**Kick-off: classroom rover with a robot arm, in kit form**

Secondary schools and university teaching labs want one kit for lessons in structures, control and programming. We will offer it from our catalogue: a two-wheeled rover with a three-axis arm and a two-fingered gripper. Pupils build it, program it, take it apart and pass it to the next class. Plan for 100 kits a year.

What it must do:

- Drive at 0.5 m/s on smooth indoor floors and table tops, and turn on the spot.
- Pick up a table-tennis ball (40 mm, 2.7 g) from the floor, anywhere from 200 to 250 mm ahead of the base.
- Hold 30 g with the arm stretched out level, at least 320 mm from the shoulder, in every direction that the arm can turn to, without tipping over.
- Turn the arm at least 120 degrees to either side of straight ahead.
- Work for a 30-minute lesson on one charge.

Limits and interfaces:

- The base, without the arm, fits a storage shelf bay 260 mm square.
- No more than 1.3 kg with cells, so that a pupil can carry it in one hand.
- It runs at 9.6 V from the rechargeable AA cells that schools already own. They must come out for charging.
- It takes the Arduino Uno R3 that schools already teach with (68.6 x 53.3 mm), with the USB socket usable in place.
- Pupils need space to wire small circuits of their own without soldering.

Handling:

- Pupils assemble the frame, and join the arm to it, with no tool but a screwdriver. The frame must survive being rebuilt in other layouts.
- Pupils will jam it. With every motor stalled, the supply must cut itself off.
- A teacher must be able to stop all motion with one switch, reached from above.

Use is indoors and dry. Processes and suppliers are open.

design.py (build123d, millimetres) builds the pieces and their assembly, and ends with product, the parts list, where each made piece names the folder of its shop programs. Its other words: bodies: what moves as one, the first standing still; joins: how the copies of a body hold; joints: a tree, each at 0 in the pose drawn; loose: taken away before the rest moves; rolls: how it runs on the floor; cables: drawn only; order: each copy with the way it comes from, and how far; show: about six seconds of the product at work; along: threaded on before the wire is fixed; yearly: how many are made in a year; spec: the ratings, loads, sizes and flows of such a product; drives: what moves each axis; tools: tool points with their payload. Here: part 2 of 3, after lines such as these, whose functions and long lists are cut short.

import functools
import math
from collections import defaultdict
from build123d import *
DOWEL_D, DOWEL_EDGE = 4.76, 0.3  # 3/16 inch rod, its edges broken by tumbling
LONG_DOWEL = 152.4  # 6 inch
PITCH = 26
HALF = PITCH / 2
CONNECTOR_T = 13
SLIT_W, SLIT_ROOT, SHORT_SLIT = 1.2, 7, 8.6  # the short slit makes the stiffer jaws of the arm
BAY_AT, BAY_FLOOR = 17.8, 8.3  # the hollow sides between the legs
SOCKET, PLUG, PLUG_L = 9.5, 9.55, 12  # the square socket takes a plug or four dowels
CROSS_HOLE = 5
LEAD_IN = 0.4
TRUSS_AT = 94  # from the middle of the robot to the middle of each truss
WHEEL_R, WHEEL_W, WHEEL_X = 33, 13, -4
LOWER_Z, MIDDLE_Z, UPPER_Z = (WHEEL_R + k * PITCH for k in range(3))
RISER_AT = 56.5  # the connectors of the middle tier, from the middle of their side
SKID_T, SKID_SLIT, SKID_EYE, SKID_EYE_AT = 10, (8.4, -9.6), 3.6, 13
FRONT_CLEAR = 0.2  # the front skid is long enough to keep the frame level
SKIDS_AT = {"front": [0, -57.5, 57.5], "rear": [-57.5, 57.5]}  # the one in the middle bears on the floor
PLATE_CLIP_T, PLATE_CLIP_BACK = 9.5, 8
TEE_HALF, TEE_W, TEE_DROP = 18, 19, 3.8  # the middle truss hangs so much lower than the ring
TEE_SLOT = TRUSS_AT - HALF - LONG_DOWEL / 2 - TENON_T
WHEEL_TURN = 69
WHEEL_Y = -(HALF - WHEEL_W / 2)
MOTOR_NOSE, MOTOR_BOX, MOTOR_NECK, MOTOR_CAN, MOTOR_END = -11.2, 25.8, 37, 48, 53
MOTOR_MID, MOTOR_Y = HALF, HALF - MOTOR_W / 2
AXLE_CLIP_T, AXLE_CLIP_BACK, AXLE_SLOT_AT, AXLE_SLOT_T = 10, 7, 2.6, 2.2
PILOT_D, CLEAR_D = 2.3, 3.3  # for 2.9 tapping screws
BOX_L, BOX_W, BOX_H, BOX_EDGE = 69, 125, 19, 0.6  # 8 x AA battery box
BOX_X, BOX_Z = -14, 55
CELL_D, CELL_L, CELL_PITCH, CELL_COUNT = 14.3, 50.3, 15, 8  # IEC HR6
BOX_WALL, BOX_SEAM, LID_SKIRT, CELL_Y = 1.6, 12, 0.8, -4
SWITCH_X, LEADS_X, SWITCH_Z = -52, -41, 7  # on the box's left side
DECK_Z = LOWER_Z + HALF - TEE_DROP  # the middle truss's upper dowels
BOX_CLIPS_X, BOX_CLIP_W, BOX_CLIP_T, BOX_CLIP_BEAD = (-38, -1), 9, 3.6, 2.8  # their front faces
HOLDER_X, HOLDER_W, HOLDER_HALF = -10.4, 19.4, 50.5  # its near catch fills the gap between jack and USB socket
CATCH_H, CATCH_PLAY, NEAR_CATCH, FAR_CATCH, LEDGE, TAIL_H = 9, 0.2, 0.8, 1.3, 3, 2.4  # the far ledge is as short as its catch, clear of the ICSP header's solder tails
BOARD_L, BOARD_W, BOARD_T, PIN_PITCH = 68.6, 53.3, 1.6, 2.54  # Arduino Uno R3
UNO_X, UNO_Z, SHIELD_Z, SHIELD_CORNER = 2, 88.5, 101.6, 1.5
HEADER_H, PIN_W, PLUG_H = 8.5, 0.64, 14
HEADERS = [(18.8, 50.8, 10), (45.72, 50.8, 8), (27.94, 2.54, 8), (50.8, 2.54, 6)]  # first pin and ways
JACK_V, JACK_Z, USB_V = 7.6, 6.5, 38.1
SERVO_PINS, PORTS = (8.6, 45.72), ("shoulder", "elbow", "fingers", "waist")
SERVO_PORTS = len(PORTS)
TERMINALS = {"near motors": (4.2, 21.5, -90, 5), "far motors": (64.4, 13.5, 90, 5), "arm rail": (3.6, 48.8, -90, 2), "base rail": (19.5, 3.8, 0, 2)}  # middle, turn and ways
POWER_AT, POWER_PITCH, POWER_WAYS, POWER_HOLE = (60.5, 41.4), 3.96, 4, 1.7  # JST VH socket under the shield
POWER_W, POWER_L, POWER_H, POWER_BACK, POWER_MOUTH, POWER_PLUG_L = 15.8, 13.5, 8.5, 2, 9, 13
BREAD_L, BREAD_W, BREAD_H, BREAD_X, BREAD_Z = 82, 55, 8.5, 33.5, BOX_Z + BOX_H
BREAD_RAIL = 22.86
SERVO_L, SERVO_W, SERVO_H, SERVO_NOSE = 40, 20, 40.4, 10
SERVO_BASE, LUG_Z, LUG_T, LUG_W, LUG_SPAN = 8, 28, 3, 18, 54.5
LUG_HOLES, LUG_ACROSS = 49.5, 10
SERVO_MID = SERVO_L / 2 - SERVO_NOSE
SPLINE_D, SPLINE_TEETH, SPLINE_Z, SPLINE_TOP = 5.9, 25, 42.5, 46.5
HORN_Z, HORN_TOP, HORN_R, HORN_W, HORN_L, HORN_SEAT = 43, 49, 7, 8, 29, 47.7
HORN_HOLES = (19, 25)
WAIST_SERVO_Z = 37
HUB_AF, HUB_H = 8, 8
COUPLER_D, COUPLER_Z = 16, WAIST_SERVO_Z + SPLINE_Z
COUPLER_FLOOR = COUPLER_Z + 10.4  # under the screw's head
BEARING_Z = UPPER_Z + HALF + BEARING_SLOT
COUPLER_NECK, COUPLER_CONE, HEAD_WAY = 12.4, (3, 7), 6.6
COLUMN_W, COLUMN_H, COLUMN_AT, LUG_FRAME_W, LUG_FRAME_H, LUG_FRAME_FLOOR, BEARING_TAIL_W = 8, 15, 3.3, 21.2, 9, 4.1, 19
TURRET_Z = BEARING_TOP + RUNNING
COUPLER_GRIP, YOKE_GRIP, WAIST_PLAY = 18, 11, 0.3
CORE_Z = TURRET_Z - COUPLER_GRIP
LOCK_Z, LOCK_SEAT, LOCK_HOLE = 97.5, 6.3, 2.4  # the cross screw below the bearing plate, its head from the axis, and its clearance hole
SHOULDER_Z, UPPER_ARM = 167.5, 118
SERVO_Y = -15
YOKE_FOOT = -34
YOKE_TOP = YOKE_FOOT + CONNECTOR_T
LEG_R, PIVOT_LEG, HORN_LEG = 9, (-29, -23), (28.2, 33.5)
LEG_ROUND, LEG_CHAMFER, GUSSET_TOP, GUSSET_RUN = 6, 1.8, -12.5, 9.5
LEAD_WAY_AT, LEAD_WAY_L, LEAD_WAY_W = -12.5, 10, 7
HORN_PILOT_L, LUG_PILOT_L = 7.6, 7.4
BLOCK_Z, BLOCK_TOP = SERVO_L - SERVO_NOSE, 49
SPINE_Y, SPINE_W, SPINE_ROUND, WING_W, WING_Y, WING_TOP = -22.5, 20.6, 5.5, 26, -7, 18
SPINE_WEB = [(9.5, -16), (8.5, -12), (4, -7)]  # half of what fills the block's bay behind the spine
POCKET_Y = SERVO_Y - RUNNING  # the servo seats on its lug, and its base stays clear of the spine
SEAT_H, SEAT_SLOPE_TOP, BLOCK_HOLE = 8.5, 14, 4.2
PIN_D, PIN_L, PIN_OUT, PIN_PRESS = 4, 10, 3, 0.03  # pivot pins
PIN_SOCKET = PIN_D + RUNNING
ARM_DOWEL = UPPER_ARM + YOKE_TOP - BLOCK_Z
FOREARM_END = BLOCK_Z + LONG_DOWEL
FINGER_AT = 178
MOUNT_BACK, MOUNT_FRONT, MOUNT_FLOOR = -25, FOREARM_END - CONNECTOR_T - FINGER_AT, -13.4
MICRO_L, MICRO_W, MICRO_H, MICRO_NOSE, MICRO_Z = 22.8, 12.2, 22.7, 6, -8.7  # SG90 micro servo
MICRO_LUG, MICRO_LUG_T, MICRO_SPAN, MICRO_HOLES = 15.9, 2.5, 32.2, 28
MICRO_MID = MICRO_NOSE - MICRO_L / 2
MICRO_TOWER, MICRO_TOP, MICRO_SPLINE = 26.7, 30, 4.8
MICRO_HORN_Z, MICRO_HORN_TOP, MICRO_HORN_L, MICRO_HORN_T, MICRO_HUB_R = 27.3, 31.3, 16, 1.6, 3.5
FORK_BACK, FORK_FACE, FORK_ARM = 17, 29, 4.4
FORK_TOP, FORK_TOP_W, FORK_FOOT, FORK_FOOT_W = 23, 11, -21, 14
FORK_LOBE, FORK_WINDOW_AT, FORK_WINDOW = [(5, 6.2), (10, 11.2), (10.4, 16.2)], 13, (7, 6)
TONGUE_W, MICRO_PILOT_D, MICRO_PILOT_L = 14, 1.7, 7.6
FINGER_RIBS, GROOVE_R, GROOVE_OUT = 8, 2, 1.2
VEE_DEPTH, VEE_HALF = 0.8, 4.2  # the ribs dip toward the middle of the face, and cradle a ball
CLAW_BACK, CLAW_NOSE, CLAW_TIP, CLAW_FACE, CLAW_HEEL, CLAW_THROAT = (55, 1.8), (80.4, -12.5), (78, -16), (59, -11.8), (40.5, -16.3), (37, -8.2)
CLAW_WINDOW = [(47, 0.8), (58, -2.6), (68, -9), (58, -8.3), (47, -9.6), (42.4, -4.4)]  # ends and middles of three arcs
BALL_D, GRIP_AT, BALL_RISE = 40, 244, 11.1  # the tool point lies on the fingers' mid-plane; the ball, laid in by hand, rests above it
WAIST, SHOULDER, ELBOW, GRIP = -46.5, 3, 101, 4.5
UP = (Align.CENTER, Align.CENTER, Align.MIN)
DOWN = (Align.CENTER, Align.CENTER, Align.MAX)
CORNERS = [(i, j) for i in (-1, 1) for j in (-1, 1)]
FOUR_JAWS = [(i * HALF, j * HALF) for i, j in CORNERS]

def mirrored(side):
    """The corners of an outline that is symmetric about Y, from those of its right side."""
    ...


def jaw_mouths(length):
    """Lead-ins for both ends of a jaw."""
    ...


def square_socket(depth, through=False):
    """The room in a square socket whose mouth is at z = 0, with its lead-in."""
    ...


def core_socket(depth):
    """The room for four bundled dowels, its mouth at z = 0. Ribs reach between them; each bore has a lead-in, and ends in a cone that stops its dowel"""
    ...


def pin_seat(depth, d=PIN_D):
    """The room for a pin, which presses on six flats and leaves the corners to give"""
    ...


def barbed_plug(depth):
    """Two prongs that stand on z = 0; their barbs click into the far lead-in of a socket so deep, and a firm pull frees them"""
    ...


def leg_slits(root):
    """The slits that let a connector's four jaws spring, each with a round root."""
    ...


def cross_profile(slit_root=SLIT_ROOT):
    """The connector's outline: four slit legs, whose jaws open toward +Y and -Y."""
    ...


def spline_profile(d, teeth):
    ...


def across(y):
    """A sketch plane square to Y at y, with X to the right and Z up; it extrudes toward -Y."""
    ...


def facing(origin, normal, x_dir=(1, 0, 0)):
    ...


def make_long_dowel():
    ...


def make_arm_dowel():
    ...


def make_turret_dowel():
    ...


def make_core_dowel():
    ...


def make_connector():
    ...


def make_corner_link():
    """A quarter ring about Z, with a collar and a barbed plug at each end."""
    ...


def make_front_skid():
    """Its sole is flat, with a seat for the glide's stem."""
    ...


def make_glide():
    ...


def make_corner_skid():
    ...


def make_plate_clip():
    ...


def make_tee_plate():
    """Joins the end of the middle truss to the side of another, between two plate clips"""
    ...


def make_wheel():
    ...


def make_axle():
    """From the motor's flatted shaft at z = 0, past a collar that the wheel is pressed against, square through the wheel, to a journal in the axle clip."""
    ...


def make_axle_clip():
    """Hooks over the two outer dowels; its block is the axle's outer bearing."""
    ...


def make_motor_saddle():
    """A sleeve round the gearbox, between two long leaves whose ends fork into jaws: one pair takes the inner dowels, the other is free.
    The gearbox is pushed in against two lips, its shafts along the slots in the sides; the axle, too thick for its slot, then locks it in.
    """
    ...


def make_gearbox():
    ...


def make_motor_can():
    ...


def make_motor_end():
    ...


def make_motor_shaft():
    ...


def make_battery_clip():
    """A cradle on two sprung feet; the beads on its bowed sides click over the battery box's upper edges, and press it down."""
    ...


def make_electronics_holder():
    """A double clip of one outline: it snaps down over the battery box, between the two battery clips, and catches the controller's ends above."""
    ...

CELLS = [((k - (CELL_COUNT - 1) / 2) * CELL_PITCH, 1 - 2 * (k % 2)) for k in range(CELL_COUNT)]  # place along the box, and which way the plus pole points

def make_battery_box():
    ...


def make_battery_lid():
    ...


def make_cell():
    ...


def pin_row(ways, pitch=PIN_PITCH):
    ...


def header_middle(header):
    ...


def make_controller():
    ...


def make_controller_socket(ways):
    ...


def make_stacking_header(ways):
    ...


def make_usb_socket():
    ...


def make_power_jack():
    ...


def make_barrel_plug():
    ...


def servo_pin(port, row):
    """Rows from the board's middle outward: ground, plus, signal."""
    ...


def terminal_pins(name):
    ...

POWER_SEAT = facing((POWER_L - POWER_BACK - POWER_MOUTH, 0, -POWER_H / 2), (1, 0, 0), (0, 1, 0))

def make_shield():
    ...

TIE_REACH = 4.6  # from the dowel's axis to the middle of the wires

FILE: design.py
def make_coupler():
    """From the spline hub at z = 0 up to a socket for the four core dowels, with a cross screw between them."""
    height, r = TURRET_Z - COUPLER_Z, COUPLER_D / 2
    with BuildPart() as p:
        with BuildSketch(Plane.XZ):
            Polygon((0, 0), (COUPLER_NECK / 2, 0), (COUPLER_NECK / 2, COUPLER_CONE[0]), (r, COUPLER_CONE[1]), (r, height - LEAD_IN), (r - LEAD_IN, height), (0, height), align=None)
        revolve(axis=Axis.Z)
        with BuildSketch():
            RegularPolygon(HUB_AF / 2 - 0.02, 6, major_radius=False)
        extrude(amount=HUB_H, mode=Mode.SUBTRACT)
        chamfer(p.faces().sort_by(Axis.Z)[0].inner_wires()[0].edges(), 0.3)
        with Locations((0, 0, height)):
            CounterBoreHole(CLEAR_D / 2, HEAD_WAY / 2, TURRET_Z - COUPLER_FLOOR)
        with Locations((0, 0, HUB_H)):
            Box(CLEAR_D, HUB_AF - 0.04, 0.2, align=UP, mode=Mode.SUBTRACT)  # two steps, so that the pocket's roof is bridged
            Box(CLEAR_D, CLEAR_D, 0.4, align=UP, mode=Mode.SUBTRACT)
        with Locations(facing((0, 0, height), (0, 0, -1))):
            add(core_socket(COUPLER_GRIP), mode=Mode.SUBTRACT)
        with Locations(facing((-r, 0, LOCK_Z - COUPLER_Z), (-1, 0, 0), (0, 1, 0))):
            CounterBoreHole(LOCK_HOLE / 2, CROSS_HOLE / 2, r - LOCK_SEAT)
    return p.part


# ---- Shoulder and elbow


def make_yoke():
    """A connector with two legs: the long one has the pivot's socket, the short one a bed for the horn."""
    (outer, inner), (near, far) = PIVOT_LEG, HORN_LEG
    bed, horn_top = SERVO_Y + SPLINE_TOP, -HORN_R - 0.5
    with BuildPart() as p:
        with BuildSketch(Plane.YZ) as side:
            Polygon((outer, YOKE_FOOT), (-HALF - 3, YOKE_FOOT), (-HALF - 3, YOKE_TOP), (inner, YOKE_TOP), (inner, LEG_R), (outer, LEG_R), align=None)
            fillet([v for v in side.vertices() if (v.X, v.Y) == (inner, YOKE_TOP)], LEG_ROUND)
            Polygon((BAY_FLOOR - 1, YOKE_FOOT), (far, YOKE_FOOT), (far, horn_top), (near, horn_top), (near, GUSSET_TOP), (near - GUSSET_RUN, YOKE_TOP), (BAY_FLOOR - 1, YOKE_TOP), align=None)
        extrude(amount=LEG_R, both=True)
        fillet([e for e in p.edges().filter_by(Axis.Y) if e.center().Z > LEG_R - 0.1], LEG_R - 0.1)
        back = p.faces().sort_by(Axis.Y)[0]
        chamfer([e for e in back.edges() if e.center().Z > YOKE_FOOT + 0.1], LEG_CHAMFER)
        with BuildSketch(Plane.XY.offset(YOKE_FOOT)):
            add(cross_profile(SHORT_SLIT))
            with Locations((0, -HALF - 1)):
                Rectangle(2 * LEG_R, 8)
            with Locations((0, LEAD_WAY_AT)):
                SlotOverall(LEAD_WAY_L, LEAD_WAY_W, mode=Mode.SUBTRACT)
        extrude(amount=CONNECTOR_T)
        with BuildSketch(Plane.XY.offset(YOKE_FOOT)):
            add(leg_slits(SHORT_SLIT))  # their round roots reach into the foot of the horn's leg
        extrude(amount=CONNECTOR_T, mode=Mode.SUBTRACT)
        with Locations(facing((0, 0, YOKE_TOP), (0, 0, -1))):
            add(square_socket(CONNECTOR_T - YOKE_GRIP - 1), mode=Mode.SUBTRACT)
        with Locations((0, 0, YOKE_FOOT)):
            add(core_socket(YOKE_GRIP), mode=Mode.SUBTRACT)
            with Locations(FOUR_JAWS):
                add(jaw_mouths(CONNECTOR_T), mode=Mode.SUBTRACT)
            with Locations((0, 0, CONNECTOR_T / 2)):
                Cylinder(CROSS_HOLE / 2, HALF, rotation=(0, 90, 0), align=UP, mode=Mode.SUBTRACT)
            with Locations(facing((-HALF, 0, CONNECTOR_T / 2), (-1, 0, 0), (0, 1, 0))):
                CounterBoreHole(LOCK_HOLE / 2, CROSS_HOLE / 2, HALF - LOCK_SEAT, HALF)  # seat of the core's cross screw
        with Locations(facing((0, inner, 0), (0, 1, 0))):
            CounterSinkHole(PIN_SOCKET / 2, PIN_SOCKET / 2 + LEAD_IN, PIN_OUT, 90)
        with BuildSketch(across(far)):
            SlotCenterPoint((0, -(HORN_L - HORN_W / 2) / 2), (0, 0), HORN_W + 0.3)
        extrude(amount=far - bed, mode=Mode.SUBTRACT)
        with Locations([facing((0, bed, -at), (0, 1, 0)) for at in HORN_HOLES]):
            Hole(PILOT_D / 2, HORN_PILOT_L)
    return p.part


def make_servo_bracket():
    """A deep connector that carries the servo by its upper lug, and a spine with two wings round the servo's base."""
    lug_y, hole_z = SERVO_Y + LUG_Z, SERVO_MID + LUG_HOLES / 2
    with BuildPart() as p:
        for z, width in ((-SERVO_NOSE, WING_W), (WING_TOP, WING_W), (BLOCK_Z, SPINE_W), (BLOCK_TOP, SPINE_W)):
            with BuildSketch(Plane.XY.offset(z)) as section:
                with Locations((0, SPINE_Y)):
                    Rectangle(width, WING_Y - SPINE_Y, align=(Align.CENTER, Align.MIN))
                fillet(section.vertices().group_by(Axis.Y)[0], SPINE_ROUND)
        loft(ruled=True)
        with BuildSketch(Plane.YZ):
            Polygon((SPINE_Y, -SERVO_NOSE), (SERVO_Y, -SERVO_NOSE), (SERVO_Y, 0), (WING_Y - 1, 0), (WING_Y, 3), (SERVO_Y, BLOCK_Z), (SERVO_Y, BLOCK_TOP), (SPINE_Y, BLOCK_TOP), align=None)
        extrude(amount=WING_W, both=True, mode=Mode.INTERSECT)
        with BuildSketch(Plane.XZ):
            Circle(SERVO_NOSE - 0.2)
            Rectangle(2 * WING_W, 2 * BLOCK_TOP, align=(Align.CENTER, Align.MIN))
        extrude(amount=WING_W, both=True, mode=Mode.INTERSECT)
        with Locations((0, POCKET_Y, BLOCK_Z)):
            Box(SERVO_W + 0.3, SERVO_H, 2 * SERVO_L, align=(Align.CENTER, Align.MIN, Align.MAX), mode=Mode.SUBTRACT)
        with BuildSketch(Plane.XY.offset(BLOCK_Z)):
            add(cross_profile(SHORT_SLIT))
            Polygon(*mirrored(SPINE_WEB), align=None)
        extrude(amount=BLOCK_TOP - BLOCK_Z)
        for z, reach in ((BLOCK_Z, lug_y), (BLOCK_Z + SEAT_H, lug_y), (BLOCK_Z + SEAT_SLOPE_TOP, BAY_FLOOR - 0.5)):
            with BuildSketch(Plane.XY.offset(z)):
                Polygon((-4, 7), (4, 7), (reach - 4, reach), (4 - reach, reach), align=None)  # seat of the lug
        loft(ruled=True)
        with Locations((0, lug_y, BLOCK_Z)):
            Box(LUG_W + 0.3, HALF, SEAT_H, align=(Align.CENTER, Align.MIN, Align.MIN), mode=Mode.SUBTRACT)
        with Locations([facing((i * LUG_ACROSS / 2, lug_y, hole_z), (0, 1, 0)) for i in (-1, 1)]):
            Hole(PILOT_D / 2, LUG_PILOT_L)
        with Locations(facing((0, 0, BLOCK_TOP), (0, 0, -1))):
            add(square_socket(CONNECTOR_T - 2), mode=Mode.SUBTRACT)
        with Locations((0, 0, BLOCK_TOP - CONNECTOR_T / 2)):
            for turn in ((90, 0, 0), (0, 90, 0)):
                Cylinder(BLOCK_HOLE / 2, 2 * PITCH, rotation=turn, mode=Mode.SUBTRACT)
        with Locations([(x, y, BLOCK_Z) for x, y in FOUR_JAWS]):
            add(jaw_mouths(BLOCK_TOP - BLOCK_Z), mode=Mode.SUBTRACT)
        with Locations(facing((0, POCKET_Y, 0), (0, -1, 0), (0, 0, 1))):
            add(pin_seat(PIN_L), mode=Mode.SUBTRACT)
    return p.part


# ---- Gripper


def make_micro_servo():
    with BuildPart() as p:
        with Locations((MICRO_MID, 0)):
            Box(MICRO_L, MICRO_W, MICRO_H, align=UP)
        with BuildSketch(Plane.XY.offset(MICRO_LUG)):
            with Locations((MICRO_MID, 0)):
                Rectangle(MICRO_SPAN, MICRO_W)
                with GridLocations(MICRO_HOLES, 0, 2, 1):
                    Circle(1.15, mode=Mode.SUBTRACT)
        extrude(amount=MICRO_LUG_T)
        Cylinder(5.9, MICRO_TOWER, align=UP)
        with Locations((-6, 0)):
            Cylinder(2.8, MICRO_TOWER, align=UP)
        with Locations((0, 0, MICRO_TOWER)):
            Hole(MICRO_SPLINE / 2 + 0.05, 4)
    return p.part


def make_micro_output():
    with BuildPart() as p:
        Cylinder(MICRO_SPLINE / 2, 4.5, align=DOWN)
        extrude(spline_profile(MICRO_SPLINE, 21), MICRO_TOP - MICRO_HORN_Z)
        with Locations((0, 0, MICRO_TOP - MICRO_HORN_Z)):
            Hole(1, 5)
    return p.part


def micro_horn_profile(play=0):
    with BuildSketch() as s:
        Circle(MICRO_HUB_R + play)
        with Locations((MICRO_HORN_L - 2, 0)):
            Circle(2 + play)
        Polygon((0, -3 - play), (MICRO_HORN_L - 2, -2 - play), (MICRO_HORN_L - 2, 2 + play), (0, 3 + play), align=None)
    return s.sketch


def make_micro_horn():
    height = MICRO_HORN_TOP - MICRO_HORN_Z
    with BuildPart() as p:
        with BuildSketch(Plane.XY.offset(height)):
            add(micro_horn_profile())
        extrude(amount=-MICRO_HORN_T)
        Cylinder(MICRO_HUB_R, height, align=UP)
        extrude(spline_profile(MICRO_SPLINE - 0.02, 21), MICRO_TOP - MICRO_HORN_Z, mode=Mode.SUBTRACT)
        with Locations((0, 0, height)):
            CounterBoreHole(1.1, 2.3, 0.5)
    return p.part


def make_finger_mount():
    """A connector with a bed for the micro servo; the tongue under the bed is the finger's lower bearing."""
    back, length, lug = Plane.YZ.offset(MOUNT_BACK), MOUNT_FRONT - MOUNT_BACK, MICRO_Z + MICRO_LUG
    with BuildPart() as p:
        with BuildSketch(back):
            add(cross_profile(SHORT_SLIT))
        extrude(amount=length)
        with BuildSketch(Plane.XY.offset(MOUNT_FLOOR)):
            Circle(TONGUE_W / 2)
            Rectangle(-MOUNT_BACK, TONGUE_W, align=(Align.MAX, Align.CENTER))
        extrude(amount=MICRO_Z - MOUNT_FLOOR)
        with BuildSketch(back):
            Polygon(*mirrored([(TONGUE_W / 2, MICRO_Z - 1), (TONGUE_W / 2 - 2, MICRO_Z + 2)]), align=None)
        extrude(amount=length)
        for reach, z in ((MICRO_L, MICRO_Z), (MICRO_SPAN, lug)):
            with Locations((MICRO_MID, 0, z)):
                Box(reach + 0.3, MICRO_W + 0.3, MICRO_TOP, align=UP, mode=Mode.SUBTRACT)
        with Locations((MICRO_MID - MICRO_HOLES / 2, 0, lug)):
            Hole(MICRO_PILOT_D / 2, MICRO_PILOT_L)
        with Locations(facing((0, 0, MOUNT_FLOOR), (0, 0, -1))):
            CounterSinkHole(PIN_SOCKET / 2, PIN_SOCKET / 2 + LEAD_IN, PIN_OUT + 0.5, 90)
        with Locations([back.location * Pos(at) for at in FOUR_JAWS]):
            add(jaw_mouths(length), mode=Mode.SUBTRACT)
    return p.part


def make_finger_yoke():
    """A connector with two arms round the micro servo: the upper has a pocket for the horn, the lower the pivot pin."""
    back, depth, horn = Plane.YZ.offset(FORK_BACK), FORK_FACE - FORK_BACK, MICRO_Z + MICRO_HORN_TOP - MICRO_HORN_T
    with BuildPart() as p:
        with BuildSketch(back):
            add(cross_profile())
            for turn, height, width in ((0, FORK_TOP, FORK_TOP_W), (180, -FORK_FOOT, FORK_FOOT_W)):
                Polygon(*mirrored([*FORK_LOBE, (width / 2, height - 1), (width / 2, height)]), align=None, rotation=turn)
                with BuildSketch(mode=Mode.PRIVATE) as window:
                    with Locations((0, FORK_WINDOW_AT)):
                        Ellipse(*FORK_WINDOW)
                        Rectangle(PITCH, HALF, align=(Align.CENTER, Align.MIN), mode=Mode.SUBTRACT)
                add(window.sketch, rotation=turn, mode=Mode.SUBTRACT)
        extrude(amount=depth)
        for z, width in ((FORK_TOP - FORK_ARM, FORK_TOP_W), (FORK_FOOT, FORK_FOOT_W)):
            with BuildSketch(Plane.XY.offset(z)):
                Circle(width / 2)
                Rectangle(FORK_BACK, width, align=(Align.MIN, Align.CENTER))
            extrude(amount=FORK_ARM)
        with BuildSketch(Plane.XY.offset(horn)):
            add(micro_horn_profile(-0.02))
        extrude(amount=FORK_ARM, mode=Mode.SUBTRACT)
        with Locations((0, 0, FORK_TOP)):
            Hole(MICRO_HUB_R - 0.02, FORK_ARM + 1)
        with Locations((0, 0, FORK_FOOT)):
            add(pin_seat(FORK_ARM + 1), mode=Mode.SUBTRACT)
        with Locations(back):
            add(square_socket(depth, through=True), mode=Mode.SUBTRACT)
    return p.part


def make_finger():
    """A claw with a window and a ribbed, hollow face toward -Y, on a barbed plug."""
    root = PLUG / 2 + 0.8
    grooves = [(k + 1.1) / (FINGER_RIBS + 1.2) for k in range(FINGER_RIBS)]
    with BuildPart() as p:
        with BuildSketch(Plane.XY.offset(-PLUG / 2)) as s:
            with BuildLine():
                Line((FORK_FACE, -root), (FORK_FACE, root))
                ThreePointArc((FORK_FACE, root), CLAW_BACK, CLAW_NOSE)
                Line(CLAW_NOSE, CLAW_TIP)
                face = ThreePointArc(CLAW_TIP, CLAW_FACE, CLAW_HEEL)
                ThreePointArc(CLAW_HEEL, CLAW_THROAT, (FORK_FACE, -root))
            make_face()
            fillet([v for v in s.vertices() if v.Y < -PLUG], 1)
            with Locations(centres := [face @ t + (face % t).rotate(Axis.Z, 90) * GROOVE_OUT for t in grooves]):
                Circle(GROOVE_R, mode=Mode.SUBTRACT)
            with BuildSketch(mode=Mode.SUBTRACT) as window:
                with BuildLine():
                    for k in range(0, len(CLAW_WINDOW), 2):
                        ThreePointArc(*(2 * CLAW_WINDOW)[k:k + 3])
                make_face()
                fillet(window.vertices().sort_by(Axis.X)[-1], 0.6)
        extrude(amount=PLUG)
        with BuildSketch(mode=Mode.PRIVATE) as gap:
            with BuildLine():
                ThreePointArc(CLAW_TIP, CLAW_FACE, CLAW_HEEL)
                Polyline(CLAW_HEEL, face @ 1 + (face % 1) * 3, (CLAW_FACE[0], -PITCH), face @ 0 - (face % 0) * 3, CLAW_TIP)
            make_face()
            with Locations(centres):
                Circle(GROOVE_R)
        for k in (-1, 1):
            extrude(Pos(0, VEE_DEPTH) * gap.sketch, PLUG, dir=(0, -VEE_DEPTH, k * VEE_HALF), mode=Mode.SUBTRACT)
        with Locations(facing((FORK_FACE, 0, 0), (-1, 0, 0), (0, 1, 0))):
            add(barbed_plug(FORK_FACE - FORK_BACK))
    return p.part


def make_ball():
    with BuildPart() as p:
        Sphere(BALL_D / 2)
        Sphere(BALL_D / 2 - 0.4, mode=Mode.SUBTRACT)
    return p.part


# ---- Fasteners


def make_screw(d, length, head_d, head_h, point=0.0):
    """A pan-head screw with a cross recess; a tapping screw has a point."""
    tip = point or 0.12 * d
    with BuildPart() as p:
        with BuildSketch(Plane.XZ):
            Polygon((0, -length), (0.1 * d if point else 0.38 * d, -length), (d / 2, tip - length), (d / 2, 0), (head_d / 2, 0), (head_d / 2, 0.5 * head_h), (0.31 * head_d, head_h),
                    (0, head_h), align=None)
        revolve(axis=Axis.Z)
        with Locations((0, 0, head_h)):
            for turn in (0, 90):
                Box(0.5 * head_d, 0.12 * head_d, 0.6 * head_h, rotation=(0, 0, turn), align=DOWN, mode=Mode.SUBTRACT)
    return p.part


def make_pivot_pin():
    """Grooved over its lower half, smooth where it runs."""
    with BuildPart() as p:
        Cylinder(PIN_D / 2, PIN_L, align=UP)
        chamfer(p.edges().filter_by(GeomType.CIRCLE), LEAD_IN)
        with PolarLocations(PIN_D / 2, 3):
            Box(0.4, 0.4, PIN_L / 2, rotation=(0, 0, 45), align=UP, mode=Mode.SUBTRACT)
    return p.part


# ---- Where each copy stands, what holds it, and how it goes in

PLACES, BODIES, JOINS = defaultdict(list), defaultdict(list, frame=[]), []
WORLD = Location()


def put(piece, place, body="frame"):
    PLACES[piece].append(place)
    BODIES[body].append(f"{piece}-{len(PLACES[piece])}")
    return BODIES[body][-1]


def join(some, others, kind):
    JOINS.extend([a, b, kind] for a in some for b in others)


def clip_on(pieces, dowels):
    """A jaw snaps over its dowel, and then grips it against sliding: a connector's with 19 N."""
    join(pieces, dowels, "snap")


def spot(frame, *at):
    return [round(v, 3) for v in (frame * Pos(*at)).position]


def way(frame, *direction):
    return [round(v, 5) for v in (frame * Pos(*direction)).position - frame.position]


def step(copies, frame, direction, travel):
    return {"put": list(copies), "from": way(frame, *direction), "travel": travel}


def first(*copies):
    return {"put": list(copies)}


def group(name, *steps):
    return {"group": name, "steps": list(steps)}


def side(turn, z, offset=TRUSS_AT):
    """A truss's own frame: x inward, y up, z along its dowels."""
    return Rot(0, 0, turn) * facing((0, -offset, z), (1, 0, 0), (0, 1, 0))


def truss(frame, sideways=False, endwise=False):
    """Two connectors and four long dowels; the jaws open up and down, or sideways."""
    ends = [put("Connector", frame * Pos(0, 0, z) * Rot(0, 0, 90 * sideways)) for z in (-LONG_DOWEL / 2, LONG_DOWEL / 2 - CONNECTOR_T)]
    rods = {(i, j): put("Long dowel", frame * Pos(i * HALF, j * HALF, -LONG_DOWEL / 2)) for i, j in CORNERS}
    if endwise:
        join(ends, rods.values(), "press")
    else:
        clip_on(ends, rods.values())
    steps = [first(*ends)] + [step([rods[c] for c in CORNERS if c[not sideways] == k], frame, (k, 0, 0) if sideways else (0, k, 0), 12) for k in (-1, 1)]
    return {"frame": frame, "ends": ends, "rods": rods, "steps": steps}


def rods(of, i=None, j=None):
    return [name for (a, b), name in of["rods"].items() if i in (None, a) and j in (None, b)]


SIDES = {"right": 0, "front": 90, "left": 180, "rear": 270}
LOWER = {name: truss(side(turn, LOWER_Z), sideways=name == "rear") for name, turn in SIDES.items()}
UPPER = {name: truss(side(turn, UPPER_Z), sideways=name != "front", endwise=name == "front") for name, turn in SIDES.items()}
SPINE = truss(side(0, LOWER_Z - TEE_DROP, offset=0))  # the middle truss


def corner_links(ring, z):
    """Each link joins the end of one side to the start of the next; the front and rear trusses take theirs first."""
    names = list(SIDES)
    for k, name in enumerate(names):
        after = names[(k + 1) % 4]
        link = put("Corner link", Rot(0, 0, SIDES[name]) * Pos(LONG_DOWEL / 2, -LONG_DOWEL / 2, z) * Rot(0, 0, -90))
        join([link], [ring[name]["ends"][1], ring[after]["ends"][0]], "snap")
        host, end = (ring[name], 1) if k % 2 else (ring[after], -1)
        host["steps"].append(step([link], host["frame"], (0, 0, end), 20))


def close_ring(ring, label, middle=()):
    """The sides plug onto the front, and the rear onto the sides."""
    groups = [group(f"{label} {name}", *ring[name]["steps"]) for name in SIDES]
    return groups + [first(f"@{label} front")] + [step([name], WORLD, (-1, 0, 0), 30) for name in (f"@{label} right", f"@{label} left", *middle, f"@{label} rear")]


def skid_and_tee(name, end):
    of, frame = LOWER[name], LOWER[name]["frame"]
    skids = [put("Corner skid" if at else "Front skid", frame * Pos(0, -HALF, at - SKID_T / 2)) for at in SKIDS_AT[name]]
    bar = frame * Pos(HALF, 0, 0) * Rot(0, 0, -90)
    clips = [put("Plate clip", bar * Pos(0, 0, z)) for z in (-TEE_HALF - PLATE_CLIP_T, TEE_HALF)]
    plate = put("Tee plate", bar * Pos(0, TEE_SLOT, 0) * Rot(-90, 0, 0))
    clip_on(skids, rods(of, j=-1))
    clip_on(clips, rods(of, i=1))
    join([plate], clips, "snap")
    join([plate], [SPINE["ends"][end]], "press")
    of["steps"] += [group(f"{name} tee", first(plate), *[step([clip], frame, (0, 0, k), 15) for clip, k in zip(clips, (-1, 1))]),
                    step([f"@{name} tee"], frame, (1, 0, 0), 15), step(skids, frame, (0, -1, 0), 12)]
    if name == "front":  # it bears half the weight when the arm is out, and must slide more easily than the wheels
        glide = put("Glide", Pos(TRUSS_AT, 0, FRONT_CLEAR))
        join([glide], skids[:1], "press")
        of["steps"].append(step([glide], WORLD, (0, 0, -1), 5))


def wheel_drive(name, inward):
    of, body = LOWER[name], f"{name} wheel"
    frame = Pos(WHEEL_X, -inward * (TRUSS_AT - HALF), LOWER_Z) * Rot(90 - 90 * inward, 0, 0)
    out = lambda y: frame * facing((0, y, 0), (0, -1, 0)) * Rot(0, 0, WHEEL_TURN)
    saddle, gearbox = put("Motor saddle", frame), put("Gearbox", frame)
    along = frame * facing((0, MOTOR_MID, 0), (1, 0, 0), (0, 0, 1))
    motor = [gearbox, put("Motor can", along * Pos(0, 0, MOTOR_NECK)), put("Motor end", along * Pos(0, 0, MOTOR_CAN)), put("Motor shaft", out(MOTOR_MID), body)]
    wheel, axle = put("Wheel", out(WHEEL_Y), body), put("Axle", out(MOTOR_Y - 1), body)
    clip = put("Axle clip", frame * facing((-AXLE_CLIP_T / 2, -PITCH, 0), (1, 0, 0), (0, 0, 1)))
    clip_on([saddle], rods(of, i=1))
    clip_on([clip], rods(of, i=-1))
    join([gearbox], [saddle], "press")
    join([axle], [wheel, motor[-1]], "press")  # square and flats carry the torque; axle and wheel are shut in between motor, collar and axle clip
    dowels = lambda i: [step(rods(of, i, j), of["frame"], (0, j, 0), 12) for j in (-1, 1)]
    of["steps"] = [first(*of["ends"]), *dowels(1),
                   group(f"{name} motor", first(saddle), step(motor, frame, (1, 0, 0), 35)), step([f"@{name} motor"], frame, (0, 1, 0), 15),
                   group(body, first(axle), step([wheel], frame, (0, -1, 0), 25)), step([f"@{body}"], frame, (0, -1, 0), 35), *dowels(-1), step([clip], frame, (0, -1, 0), 15)]
    return {"frame": frame, "tags": along * Pos(0, -9.6, (MOTOR_CAN + MOTOR_END) / 2), "wheel": wheel, "by": [gearbox, motor[-1]]}


DRIVES = {"right": wheel_drive("right", 1), "left": wheel_drive("left", -1)}
skid_and_tee("front", 1)
skid_and_tee("rear", 0)
corner_links(LOWER, LOWER_Z)
RING = close_ring(LOWER, "lower", ["@middle truss"])
ORDER = [group("middle truss", *SPINE["steps"]), *RING[:4], group("chassis", *RING[4:]), step(["@chassis"], WORLD, (0, 0, 1), 20)]

UNO = Pos(UNO_X, -BOARD_L / 2, UNO_Z) * Rot(0, 0, 90)
SHIELD = UNO * Pos(0, 0, SHIELD_Z - UNO_Z)
BOX = Pos(BOX_X, 0, BOX_Z)
JACK = UNO * Pos(-1.8, JACK_V, BOARD_T)
BARREL = JACK * facing((0, 0, JACK_Z), (-1, 0, 0), (0, 1, 0))
SERVO_PLUGS = {name: SHIELD * Pos(*servo_pin(k, 1), BOARD_T + 2.5) * Rot(0, 0, 90) for k, name in enumerate(PORTS)}
SIGNAL_PLUG = SHIELD * Pos(HEADERS[1][0] + 1.5 * PIN_PITCH, HEADERS[1][1], BOARD_T + HEADER_H)  # D6 and D5
POWER_SOCKET = SHIELD * Pos(POWER_AT)
POWER_PLUG = POWER_SOCKET * POWER_SEAT
RAIL_PLUGS = [Pos(BREAD_X - BREAD_RAIL, k * PIN_PITCH, BREAD_Z + BREAD_H) for k in (6.5, 8.5, 10.5)]

def electronics():
    """Gives two lists of steps. Everything snaps in from above. For the cells to be charged, the holder is pulled off with its boards, and the box is lifted out of its clips."""
    down, on_deck = (0, 0, 1), lambda x: facing((x, 0, DECK_Z), (-1, 0, 0), (0, -1, 0))
    holder, clips = put("Electronics holder", on_deck(HOLDER_X)), [put("Battery clip", on_deck(x)) for x in BOX_CLIPS_X]
    box, lid = put("Battery box", BOX), put("Battery lid", BOX * Pos(0, 0, BOX_SEAM))
    cells = [put("Cell", BOX * facing((x, CELL_Y - j * CELL_L / 2, BOX_WALL + CELL_D / 2), (0, j, 0))) for x, j in CELLS]
    controller, jack = put("Controller", UNO), put("Power jack", JACK)
    sockets = [put(f"Socket {h[2]}-way", UNO * Pos(*header_middle(h), BOARD_T)) for h in HEADERS]
    usb, barrel = put("USB socket", UNO * Pos(1.7, USB_V, BOARD_T)), put("Barrel plug", BARREL)
    shield = put("Shield", SHIELD)
    headers = [put(f"Stacking header {h[2]}-way", SHIELD * Pos(*header_middle(h), BOARD_T)) for h in HEADERS]
    terminals = [put(f"Terminal {ways}-way", SHIELD * Pos(u, v, BOARD_T) * Rot(0, 0, turn)) for u, v, turn, ways in TERMINALS.values()]
    pins = put("Servo header", SHIELD * Pos(*servo_pin((SERVO_PORTS - 1) / 2, 1), BOARD_T))
    power_socket, power_plug = put("Power socket", POWER_SOCKET), put("Power plug", POWER_PLUG)
    breadboard = put("Breadboard", Pos(BREAD_X, 0, BREAD_Z))
    servo_plugs = [put("Servo plug", at) for at in SERVO_PLUGS.values()]
    jumpers = [put("Jumper plug", at) for at in (SIGNAL_PLUG, *RAIL_PLUGS)]
    clip_on(clips, rods(SPINE, j=1))
    join([box], [holder], "snap")
    join([lid], clips, "snap")
    join([box], [lid], "press")  # the box comes with a sliding lid and a screw
    join([controller], [*sockets, usb, jack], "solder")
    join([controller], [holder], "snap")
    join([shield], headers + terminals + [pins, power_socket], "solder")
    join([power_plug], [power_socket], "press")  # it also has a latch
    for header, socket in zip(headers, sockets):
        join([header], [socket], "press")
    join([barrel], [jack], "press")
    join([breadboard], [lid], "glue")  # by its self-adhesive back
    join(servo_plugs, [pins], "press")
    join(jumpers[:1], [headers[1]], "press")
    join(jumpers[1:], [breadboard], "press")
    early = [step(clips, WORLD, down, 15), group("battery", first(box), step(cells, WORLD, down, 20), step([lid], WORLD, down, 8)), step(["@battery"], WORLD, down, 30),
             step([holder], WORLD, down, 30), step([breadboard], WORLD, down, 10)]
    tuck_in = {"put": [controller, *sockets, usb, jack], "turn": {"at": spot(UNO, BOARD_L, 0, BOARD_T), "axis": [1, 0, 0], "angle": -7}, "path": [[0, -FAR_CATCH - 0.2, 0], [0, 0, 25]]}
    return early, [tuck_in, group("shield", first(shield), step(headers, WORLD, down, 15), step(terminals, WORLD, down, 15), step([pins], WORLD, down, 15), step([power_socket], WORLD, (0, 0, -1), 10)),
                   step(["@shield"], WORLD, down, 20), *[step([plug], WORLD, down, 12) for plug in servo_plugs], step(jumpers, WORLD, down, 12),
                   step([power_plug], WORLD, (0, 1, 0), 12), step([barrel], WORLD, (0, -1, 0), 15)]


HOLDER_STEPS, BOARD_STEPS = electronics()
ORDER += HOLDER_STEPS


def large_servo(case, shaft, case_body, shaft_body):
    """Base, shell, gear cover and output, in that order."""
    return [put("Servo base", case, case_body), put("Servo shell", case * Pos(0, 0, SERVO_BASE), case_body), put("Servo cover", case * Pos(0, 0, LUG_Z), case_body),
            put("Servo output", shaft * Pos(0, 0, SPLINE_Z), shaft_body)]


TURRET = Pos(TRUSS_AT, 0, 0) * Rot(0, 0, WAIST)
SHOULDER_YOKE = TURRET * Pos(0, 0, SHOULDER_Z)
UPPER_LINK = SHOULDER_YOKE * Rot(0, SHOULDER, 0)
ELBOW_YOKE = UPPER_LINK * Pos(0, 0, UPPER_ARM)
FORE_LINK = ELBOW_YOKE * Rot(0, ELBOW, 0)
HAND = FORE_LINK * Rot(0, -90, 0)  # x along the forearm, z up
WAIST_CASE = Pos(TRUSS_AT, 0, WAIST_SERVO_Z) * Rot(0, 0, 90)
IN_BRACKET = facing((0, SERVO_Y, 0), (0, 1, 0), (0, 0, 1))


def core_screw(z):
    """It goes in between the two pairs of core dowels, bites into all four and wedges them against their socket"""
    return step([put("Core screw", TURRET * facing((-LOCK_SEAT, 0, z), (-1, 0, 0), (0, 1, 0)), "turret")], TURRET, (-1, 0, 0), 16)


def waist_unit():
    of, frame, up = UPPER["front"], UPPER["front"]["frame"], (0, 0, 1)
    servo = large_servo(WAIST_CASE, TURRET * Pos(0, 0, WAIST_SERVO_Z), "frame", "turret")
    hub, coupler = (put(piece, TURRET * Pos(0, 0, COUPLER_Z), "turret") for piece in ("Spline hub", "Coupler"))
    screw = put("Coupler screw", TURRET * Pos(0, 0, COUPLER_FLOOR), "turret")
    core = [put("Core dowel", TURRET * Pos(i * DOWEL_D / 2, j * DOWEL_D / 2, CORE_Z), "turret") for i, j in CORNERS]
    plates = [put("Waist plate", frame * at) for at in (Pos(0, 0, -SERVO_NOSE) * Rot(0, 180, 0), Pos(0, 0, SERVO_L - SERVO_NOSE))]
    lug_screws = [put("Waist screw", WAIST_CASE * facing((SERVO_MID + i * LUG_HOLES / 2, j * LUG_ACROSS / 2, LUG_Z - LUG_FRAME_FLOOR), (0, 0, -1))) for i, j in CORNERS]
    bearing = put("Bearing plate", Pos(TRUSS_AT, 0, BEARING_Z))
    join([hub], [servo[3], coupler], "press")
    join(core, [coupler], "press")
    join(plates, [bearing], "snap")
    join(plates, rods(of), "press")
    of["steps"] = [first(*servo), step([hub], WORLD, up, 8), step([coupler], WORLD, up, 10), step([screw], WORLD, up, 36), *[step([rod], WORLD, up, 20) for rod in core], core_screw(LOCK_Z),
                   step([bearing], WORLD, up, 50), *[step([plate], frame, (0, 0, k), 12) for plate, k in zip(plates, (-1, 1))], step(lug_screws, WORLD, (0, 0, -1), 15),
                   step(rods(of), frame, (0, 0, -1), 120), *[step([end], frame, (0, 0, k), 16) for end, k in zip(of["ends"], (-1, 1))]]
    return servo, core


def risers():
    """The middle tier: eight connectors that clip under the upper ring and onto the lower."""
    names = []
    for name, turn in SIDES.items():
        pair = [put("Connector", side(turn, MIDDLE_Z) * Pos(0, 0, k * RISER_AT - CONNECTOR_T / 2)) for k in (-1, 1)]
        clip_on(pair, rods(UPPER[name], j=-1) + rods(LOWER[name], j=1))
        names += pair
    return names


WAIST_SERVO, CORE = waist_unit()
corner_links(UPPER, UPPER_Z)
STAND = close_ring(UPPER, "upper")
ORDER += [*STAND[:4], group("stand", *STAND[4:], step(risers(), WORLD, (0, 0, -1), 12)), step(["@stand"], WORLD, (0, 0, 1), 110)]


def turret():
    """The arm's dowels go endwise into sprung jaws, flush with their far faces. At a friction of 0.35 a yoke's jaw holds 29 N and a bracket's 43 N:
    a link slips at 1.5 and 2.2 N m, against 0.45 N m with the payload at full reach.
    """
    up = (0, 0, 1)
    plate = put("Connector", TURRET * Pos(0, 0, TURRET_Z) * Rot(0, 0, 90), "turret")
    posts = {(i, j): put("Turret dowel", TURRET * Pos(i * HALF, j * HALF, TURRET_Z), "turret") for i, j in CORNERS}
    yoke = put("Yoke", SHOULDER_YOKE, "turret")
    join(CORE, [yoke], "press")
    join([plate, yoke], posts.values(), "press")
    return [step([plate], WORLD, up, 40), step(posts.values(), WORLD, up, 16), step([yoke], WORLD, up, 16), core_screw(SHOULDER_Z + YOKE_FOOT + CONNECTOR_T / 2)]


def servo_joint(label, yoke_frame, link_frame, below, body, length, piece, head):
    """A bracket with its servo, four dowels and the link's head; it is lowered into the yoke, shifted onto its pivot, and the horn goes on."""
    case, shaft, horn_side = link_frame * IN_BRACKET, yoke_frame * IN_BRACKET, (0, 1, 0)
    bracket = put("Servo bracket", link_frame, body)
    servo = large_servo(case, shaft, body, below)
    lug_screws = [put("Tapping screw", case * Pos(SERVO_MID + LUG_HOLES / 2, j * LUG_ACROSS / 2, LUG_Z + LUG_T), body) for j in (-1, 1)]
    pin = put("Pivot pin", link_frame * facing((0, SPINE_Y - PIN_OUT + PIN_L, 0), (0, -1, 0)), body)
    link = {(i, j): put(piece, link_frame * Pos(i * HALF, j * HALF, BLOCK_Z), body) for i, j in CORNERS}
    horn = put("Arm horn", shaft, below)
    screws = [put("Horn screw", shaft * Pos(0, 0, HORN_SEAT), below)] + [put("Tapping screw", shaft * Pos(-at, 0, HORN_TOP), below) for at in HORN_HOLES]
    join([bracket], [pin, *link.values()], "press")
    join([horn], [servo[3]], "press")
    head_steps = head(link)
    steps = [group(label, first(bracket), step([pin], link_frame, horn_side, 12), step(servo, link_frame, horn_side, 45), step(lug_screws, link_frame, horn_side, 20), step(link.values(), link_frame, (0, 0, 1), 22), *head_steps),
             {"put": [f"@{label}"], "path": [way(yoke_frame, 0, PIN_OUT - 0.35, 0), way(yoke_frame, 0, 0, 45)]},
             step([horn], yoke_frame, horn_side, 10), step(screws, yoke_frame, horn_side, 14)]
    return servo, link, steps


def elbow_yoke(link):
    yoke = put("Yoke", ELBOW_YOKE, "upper arm")
    join([yoke], link.values(), "press")
    return [step([yoke], ELBOW_YOKE, (0, 0, 1), 16)]


FINGERS = {}


def finger(name, y, angle, link):
    body, up = f"{name} finger", (0, 0, 1)
    mount_frame = HAND * Pos(FINGER_AT, y * PITCH, 0)
    frame = mount_frame * Rot(0, 0, y * angle)
    mount, case = put("Finger mount", mount_frame, "forearm"), put("Micro servo", mount_frame * Pos(0, 0, MICRO_Z), "forearm")
    lug_screw = put("Lug screw", mount_frame * Pos(MICRO_MID - MICRO_HOLES / 2, 0, MICRO_Z + MICRO_LUG + MICRO_LUG_T), "forearm")
    output, horn = (put(piece, frame * Pos(0, 0, MICRO_Z + MICRO_HORN_Z), body) for piece in ("Micro output", "Micro horn"))
    horn_screw = put("Micro horn screw", frame * Pos(0, 0, MICRO_Z + MICRO_HORN_TOP - 0.5), body)
    yoke, pin = put("Finger yoke", frame, body), put("Pivot pin", frame * Pos(0, 0, FORK_FOOT), body)
    claw = put("Finger", frame * Rot(90 - 90 * y, 0, 0), body)
    join([mount], [link[i, y] for i in (-1, 1)], "press")
    join([yoke], [horn, pin], "press")
    join([yoke], [claw], "snap")
    join([horn], [output], "press")
    FINGERS[name] = {"frame": mount_frame, "y": y, "angle": angle, "by": [case, output]}
    return [group(body, first(mount), step([case, output], frame, up, 30), step([lug_screw], frame, up, 15),
                  {"put": [yoke], "path": [way(frame, 0, 0, 3), way(frame, 25, 0, 0)]}, step([pin], frame, (0, 0, -1), 15), step([horn], frame, up, 8), step([horn_screw], frame, up, 8),
                  step([claw], frame, (1, 0, 0), 15)), step([f"@{body}"], HAND, (1, 0, 0), 35)]


def gripper(link):
    steps = finger("right", -1, GRIP, link) + finger("left", 1, GRIP, link)
    end = put("Connector", FORE_LINK * Pos(0, 0, FOREARM_END - CONNECTOR_T) * Rot(0, 0, 90), "forearm")
    join([end], link.values(), "press")
    return steps + [{"put": [end], "path": [way(HAND, CONNECTOR_T + 0.2, 0, 0), way(HAND, 0, 0, 45)]}]


TURRET_STEPS = turret()
SHOULDER_SERVO, UPPER_DOWELS, UPPER_STEPS = servo_joint("upper arm", SHOULDER_YOKE, UPPER_LINK, "turret", "upper arm", ARM_DOWEL, "Arm dowel", elbow_yoke)
ELBOW_SERVO, FORE_DOWELS, FORE_STEPS = servo_joint("forearm", ELBOW_YOKE, FORE_LINK, "upper arm", "forearm", LONG_DOWEL, "Long dowel", gripper)
BALL = put("Ball", HAND * Pos(GRIP_AT, 0, BALL_RISE), "ball")
ORDER += [*TURRET_STEPS, *UPPER_STEPS, *FORE_STEPS, *BOARD_STEPS, step([BALL], HAND, (0, 0, 1), 40)]

# ---- Wiring
#
# 9.6 V, 1.9 A at work: eight NiMH AA cells of 1.3 Ah, 0.5 ohm with contacts, leads and fuse. They sag to 8.6 V at work, and to 7.2 V when the three large servos start at once.
#   The box's switched lead -> barrel plug -> controller, 0.1 A. A pilot wire from the same switch -> power plug -> the shield's stop switch -> a diode that blocks reversed cells -> the enable pins of both converters.
#   Either switch cuts every drive, and neither carries the drives' current. The stop switch stands on top of the shield, above the frame
#   A heavy pair, soldered to the box's contacts ahead of its switch -> keyed power plug -> resettable fuse (2.6 A hold, 5 A trip) -> two step-down converters on the shield
# 6 V arm rail, 5 A: shoulder and elbow servos (2 A at stall each; ports 1 and 2, D12 and D11), and by port 3 and the breadboard's rail the finger servos (0.6 A each; D5 and D6).
# 6 V base rail, 5 A: waist servo (2 A; port 4, D9), and the wheel motors (1.1 A each), each by a bridge of four MOSFETs (4 A) and the far five-way terminal, a red and a black wire.
#   Each servo has its own driver and potentiometer, on three wires. The bridges take speed and direction from a PCA9685 on the I2C bus, so the servos' timer doesn't touch them.
#   A TB6612 serves two spare motors on the near five-way terminal. The two-way terminals are outlets of these rails. Each converter limits its current near 7 A; with every drive jammed the cells give 6.5 A, and the fuse trips.
# 5 V, 0.06 A and 3.3 V, 0.03 A: the controller's regulators, for itself, the shield's logic and the radio.
# The USB socket faces a dowel 38 away, and takes a right-angle lead.
WIRE_D, THIN_D, POWER_D = 1.3, 1.1, 1.6
PVC = {"black": "#1b1b1d", "red": "#e0281e", "white": "#eeeeee", "orange": "#ff9a1a", "brown": "#7a4630", "teal": "#12a39a", "grey": "#9a9a9e", "blue": "#1769c4", "purple": "#8a4f96"}
SERVO_COLOURS = ("black", "red", "white")
CABLES = []


def mark(body, frame, *at, toward=None):
    """A point of a wire's way, and its direction there if that is fixed."""
    return body, Vector(spot(frame, *at)), toward and Vector(way(frame, *toward))


def marks(body, frame, *points):
    return [mark(body, frame, *at) for at in points]


def headings(route):
    near = [(route[max(k - 1, 0)][1], p, route[min(k + 1, len(route) - 1)][1], toward) for k, (_, p, toward) in enumerate(route)]
    return [toward or sum((v.normalized() for v in (p - a, b - p) if v.length), Vector()).normalized() for a, p, b, toward in near]


def strand(route, flat, beside, above=0):
    """One wire's way in a bundle: so many wire pitches beside the route (along flat, at its start) and above it."""
    out, flat = [], Vector(flat)
    for (body, at, _), heading in zip(route, headings(route)):
        flat = (flat - heading * flat.dot(heading)).normalized()
        out.append((body, at + (flat * beside + heading.cross(flat) * above) * WIRE_D, heading))
    return out


def wire(colour, d, route):
    rounded = lambda v: [round(c, 3) for c in v]
    CABLES.append({"d": d, "finish": f"{PVC[colour]} plastic", "through": [[body, rounded(at), rounded(heading)] for (body, at, _), heading in zip(route, headings(route))]})


def into_plug(plug, pin, ways):
    x = pin_row(ways)[pin][0]
    return [mark("frame", plug, x, 0, PLUG_H + rise, toward=(0, 0, -1)) for rise in (3, -2)]


def out_of_plug(*where):
    return [(body, at, -toward) for body, at, toward in reversed(into_plug(*where))]


def into_terminal(name, pin):
    x, y = terminal_pins(name)[pin]
    mouth = SHIELD * Pos(x, y, BOARD_T + 3) * Rot(0, 0, TERMINALS[name][2])
    return [mark("frame", mouth, 0, out, 0, toward=(0, 1, 0)) for out in (-7, 0.5)]


def from_servo(body, case):
    return mark(body, case, -SERVO_NOSE - 3, 0, SERVO_BASE / 2, toward=(-1, 0, 0))


def tie(body, frame, on=None):
    """A cable tie whose wires pass through the frame's origin along its z; the dowel, if any, lies toward -x."""
    name = put("Cable tie", frame * Pos(-TIE_REACH if on else -TIE_REACH / 2, 0, 0) * Rot(180, 0, 0), body)
    join([name], [on] if on else [], "tie")
    ORDER.append({"put": [name], "in_place": "tied"})
    return mark(body, frame, 0, 0, 0, toward=(0, 0, 1))


def extension(body, frame):
    """The plug and socket of a servo's extension lead, hanging in its wires; gives each wire's way through them, along the frame's z."""
    ORDER.append(step([put("Extension connector", frame, body)], WORLD, (0, 0, 1), 8))
    return lambda k: [mark(body, frame, (k - 1) * PIN_PITCH, 0, z, toward=(0, 0, 1)) for z in (-PLUG_H - 1, 0, PLUG_H + 1)]


def beside_dowel(frame, at, along, outward):
    return frame * facing(at, along, outward) * Pos(TIE_REACH, 0, 0)


def wiring():
    # Battery and motors
    from_box = lambda x, z: mark("frame", BOX, LEADS_X + x, BOX_L / 2, SWITCH_Z + z, toward=(0, 1, 0))
    into_power = lambda pin: [mark("frame", POWER_PLUG, pin_row(POWER_WAYS, POWER_PITCH)[pin][0], 0, POWER_PLUG_L + out, toward=(0, 0, -1)) for out in (3, -3)]
    under_box = marks("frame", WORLD, (-55, 47, 52), (-53, 33, 39), (-45, 0, 34), (-28, -33, 42), (-12, -48, 58), (-4, -62, 71), (-4, -74, 84))
    wire("black", 2.4, [from_box(0, -2), *under_box, mark("frame", BARREL, 0, 0, 25, toward=(0, 0, -1))])
    for k, (pin, colour, d) in enumerate(((0, "red", POWER_D), (1, "black", POWER_D), (3, "white", THIN_D))):
        wire(colour, d, [from_box(2 - 2 * k, 2), *strand(marks("frame", WORLD, (-53, 51, 71), (-45, 57, 87)), (1, 0, 0), 1.5 - 1.5 * k), *into_power(pin)])
    ways = {"right": ((38, -48, 37), (24, -35, 46), (12, -15, 49.5), (10, 14, 49.5), (8, 39, 51), (0, 49, 68), (-7, 53, 86), (-15, 52, 101)), "left": ((40, 46, 40), (24, 47, 55), (6, 50, 72), (-3, 51, 98))}
    for pins, (name, route) in zip(((4, 3), (1, 0)), ways.items()):
        for k, colour in enumerate(("red", "black")):
            start = mark("frame", DRIVES[name]["tags"], 8 * k - 4, 0, 0, toward=(0, -1, 0))
            wire(colour, WIRE_D, [start, *strand(marks("frame", WORLD, *route), (0, 0, 1), k), *into_terminal("far motors", pins[k])])

    # Waist and shoulder: along the right-hand truss, and up in a loop to the shield
    side_tie = tie("frame", beside_dowel(WORLD, (36, HALF - TRUSS_AT, UPPER_Z - HALF), (-1, 0, 0), (0, -1, 1)), UPPER["right"]["rods"][1, -1])
    to_side = [*marks("frame", WORLD, (54, -68, 80), (46, -81, 78.5)), side_tie]
    loop = [tie("frame", facing((-37, -55, 99), (0.1, 1, 0.8), (0, 0.8, -1))), *marks("frame", WORLD, (-29, -40, 113), (-23, -30, 129), (-27, -26, 141), (-37, -25, 146), (-46, -24, 136))]
    along_side = [*to_side, *marks("frame", WORLD, (14, -86, 75.5), (-16, -86, 77), (-33, -75, 85)), *loop]
    side_joint = extension("frame", facing((-18, -77, 79), (-1, 0, 0), (0, -1, -0.3)))
    from_waist = [from_servo("frame", WAIST_CASE), *marks("frame", WORLD, (93, -23, 43), (87, -35, 54), (74, -44, 60), (60, -55, 72))]
    from_shoulder = [from_servo("upper arm", UPPER_LINK * IN_BRACKET), mark("turret", SHOULDER_YOKE, 0, LEAD_WAY_AT, YOKE_TOP - 1, toward=(0, 0, -1)),
                     mark("turret", SHOULDER_YOKE, 0, LEAD_WAY_AT, YOKE_FOOT, toward=(0, 0, -1)), mark("turret", TURRET, -5, -20.5, 122),
                     *marks("frame", WORLD, (67, -9, 108), (65, -13, 92), (68, -14, 68), (67, -22, 48), (69, -31, 36), (74, -39, 44), (73, -40, 62), (65, -51, 76))]  # slack for the waist's and shoulder's whole range
    for k, colour in enumerate(SERVO_COLOURS):
        wire(colour, WIRE_D, [*strand(from_shoulder, way(TURRET, 1, 0, 0), k - 1), *strand(along_side, (0, 0, 1), 1 - k, 0.5), *into_plug(SERVO_PLUGS["shoulder"], k, 3)])
        wire(colour, WIRE_D, [*strand(from_waist, (1, 0, 0), k - 1), *strand([*to_side, mark("frame", WORLD, 16, -81, 79)], (0, 0, 1), 1 - k, -0.5), *side_joint(k)[:2]])
        wire(("teal", "blue", "purple")[k], THIN_D, [*side_joint(k)[1:], *strand([mark("frame", WORLD, -40, -69, 87), *loop], (0, 0, 1), 1 - k, -0.5), *into_plug(SERVO_PLUGS["waist"], k, 3)])

    # Elbow and fingers: down the back of the upper arm, round the horn side of the shoulder, and in an arch to the boards
    fore_ties = [tie("forearm", beside_dowel(HAND, (x, HALF, HALF), (-1, 0, 0), (0, -1, 1)), FORE_DOWELS[-1, 1]) for x in (144, 82)]
    arm_tie = tie("upper arm", beside_dowel(UPPER_LINK, (-HALF, HALF, 64), (0, 0, -1), (-1, 0, 0)), UPPER_DOWELS[-1, 1])
    trunk = [arm_tie, *marks("upper arm", UPPER_LINK, (-22, 18, 48), (-23, 34, 28)), mark("turret", SHOULDER_YOKE, -20, 54, 0),
             tie("turret", SHOULDER_YOKE * facing((-20, 49, -22), (0, -0.5, -1))), *marks("turret", SHOULDER_YOKE, (-23, 30, -40), (-34, 4, -44)),
             mark("frame", WORLD, 38, 14, 139), tie("frame", facing((2, 12, 144), (-1, 0, 0), (0, 0, 1)))]
    from_elbow = [from_servo("forearm", FORE_LINK * IN_BRACKET), *marks("upper arm", ELBOW_YOKE, (-21, -11.5, -4), (-15, -12, -14)),
                  *[mark("upper arm", ELBOW_YOKE, 0, LEAD_WAY_AT, z, toward=(0, 0, -1)) for z in (YOKE_TOP - 2, YOKE_FOOT)], *marks("upper arm", UPPER_LINK, (-6, -6, 77), (-16, 5, 75))]
    to_shield = marks("frame", WORLD, (-22, 3, 145), (-40, -13, 137))
    over_elbow = [*marks("forearm", HAND, (158, 1, 3)), fore_ties[0], mark("forearm", HAND, 113, 7, 18.5), fore_ties[1], *marks("forearm", HAND, (60, 3, 21), (40, -1, 23))]
    down_back = marks("upper arm", ELBOW_YOKE, (-30, 0, 9), (-32, 6, -18), (-21, 12, -42))
    back_joint = extension("turret", SHOULDER_YOKE * facing((-25, 17, -45), (-11, -26, -2), (26, -11, 0)))
    for k, colour in enumerate(SERVO_COLOURS):
        in_trunk = strand(trunk, way(TURRET, 0, 1, 0), k - 1, 1)
        wire(colour, WIRE_D, [*strand(from_elbow, (0, 0, 1), k - 1), *in_trunk[:5], *back_joint(k)[:2]])
        wire(colour, WIRE_D, [*back_joint(k)[1:], *in_trunk[7:], *strand(to_shield, (0, 0, 1), 1 - k), *into_plug(SERVO_PLUGS["elbow"], k, 3)])
    connector = HAND * facing((1, -2.7, SERVO_W / 2 + 3), (1, 0, 0), (0, 1, 0))
    ORDER.append(step([put("Lead connector", connector, "forearm")], HAND, (0, 0, 1), 20))
    for n, hand in enumerate(FINGERS.values()):
        y = hand["y"]
        start = [mark("forearm", hand["frame"], MICRO_NOSE, 0, MICRO_Z + 4.5, toward=(1, 0, 0)), *marks("forearm", HAND, (190, 20 * y, -3.5), (190.5, 9 * y, -1.5)),
                 *[mark("forearm", HAND, x, y, 0, toward=(-1, 0, 0)) for x in (FOREARM_END, FOREARM_END - CONNECTOR_T)]]
        for k, (colour, jumper) in enumerate(zip(("brown", "red", "orange"), (("black", "grey", "teal"), ("purple", "grey", "black"))[n])):
            through = [mark("forearm", connector, (k - 1) * PIN_PITCH, y * PIN_PITCH / 2, z, toward=(0, 0, -1)) for z in (PLUG_H + 1, 0, -PLUG_H - 1)]
            wire(colour, THIN_D, [*strand(start, way(HAND, 0, 0, 1), k - 1), *strand(over_elbow, way(HAND, 0, 0, 1), k - 1, y / 2), *through[:2]])
            if colour == "orange":
                end = [*strand(marks("frame", WORLD, (-26, 13, 143), (-44, 14, 136)), (0, 1, 0), n), *into_plug(SIGNAL_PLUG, n, 2)]
            else:
                end = [*strand(marks("frame", WORLD, (-7, 13, 138), (-6, 15, 128), (5, 21, 114)), (0, 1, 0), 2 * n + k), *into_plug(RAIL_PLUGS[n + 1], k, 2)]
            wire(jumper, THIN_D, [*through[1:], *strand(down_back, way(HAND, 0, 1, 0), k - 1, -n), *strand(trunk, way(TURRET, 0, 1, 0), k - 1, -n), *end])

    # The breadboard's rail
    for k, colour in enumerate(("blue", "purple")):
        wire(colour, WIRE_D, [*out_of_plug(SERVO_PLUGS["fingers"], k, 3), *strand(marks("frame", WORLD, (-36, -13, 132), (-18, -3, 132), (3, 11, 117)), (0, 1, 0), k), *into_plug(RAIL_PLUGS[0], k, 2)])


wiring()


def copies(name, piece):
    return [place * piece for place in PLACES[name]]


if __name__ == "__main__":
    assembly = Compound(children=[
        *copies("Long dowel", make_long_dowel()),  # Long dowel
        *copies("Arm dowel", make_arm_dowel()),  # Arm dowel
        *copies("Turret dowel", make_turret_dowel()),  # Turret dowel
        *copies("Core dowel", make_core_dowel()),  # Core dowel
        *copies("Connector", make_connector()),  # Connector
        *copies("Corner link", make_corner_link()),  # Corner link
        *copies("Front skid", make_front_skid()),  # Front skid
        *copies("Glide", make_glide()),  # Glide
        *copies("Corner skid", make_corner_skid()),  # Corner skid
        *copies("Plate clip", make_plate_clip()),  # Plate clip
        *copies("Tee plate", make_tee_plate()),  # Tee plate
        *copies("Wheel", make_wheel()),  # Wheel
        *copies("Axle", make_axle()),  # Axle
        *copies("Axle clip", make_axle_clip()),  # Axle clip
        *copies("Motor saddle", make_motor_saddle()),  # Motor saddle
        *copies("Gearbox", make_gearbox()),  # Gearbox
        *copies("Motor can", make_motor_can()),  # Motor can
        *copies("Motor end", make_motor_end()),  # Motor end
        *copies("Motor shaft", make_motor_shaft()),  # Motor shaft
        *copies("Electronics holder", make_electronics_holder()),  # Electronics holder
        *copies("Battery clip", make_battery_clip()),  # Battery clip
        *copies("Battery box", make_battery_box()),  # Battery box
        *copies("Battery lid", make_battery_lid()),  # Battery lid
        *copies("Cell", make_cell()),  # Cell
        *copies("Controller", make_controller()),  # Controller
        *copies("Socket 10-way", make_controller_socket(10)),  # Socket 10-way
        *copies("Socket 8-way", make_controller_socket(8)),  # Socket 8-way
        *copies("Socket 6-way", make_controller_socket(6)),  # Socket 6-way
        *copies("USB socket", make_usb_socket()),  # USB socket
        *copies("Power jack", make_power_jack()),  # Power jack
        *copies("Barrel plug", make_barrel_plug()),  # Barrel plug
        *copies("Shield", make_shield()),  # Shield
        *copies("Stacking header 10-way", make_stacking_header(10)),  # Stacking header 10-way
        *copies("Stacking header 8-way", make_stacking_header(8)),  # Stacking header 8-way
        *copies("Stacking header 6-way", make_stacking_header(6)),  # Stacking header 6-way
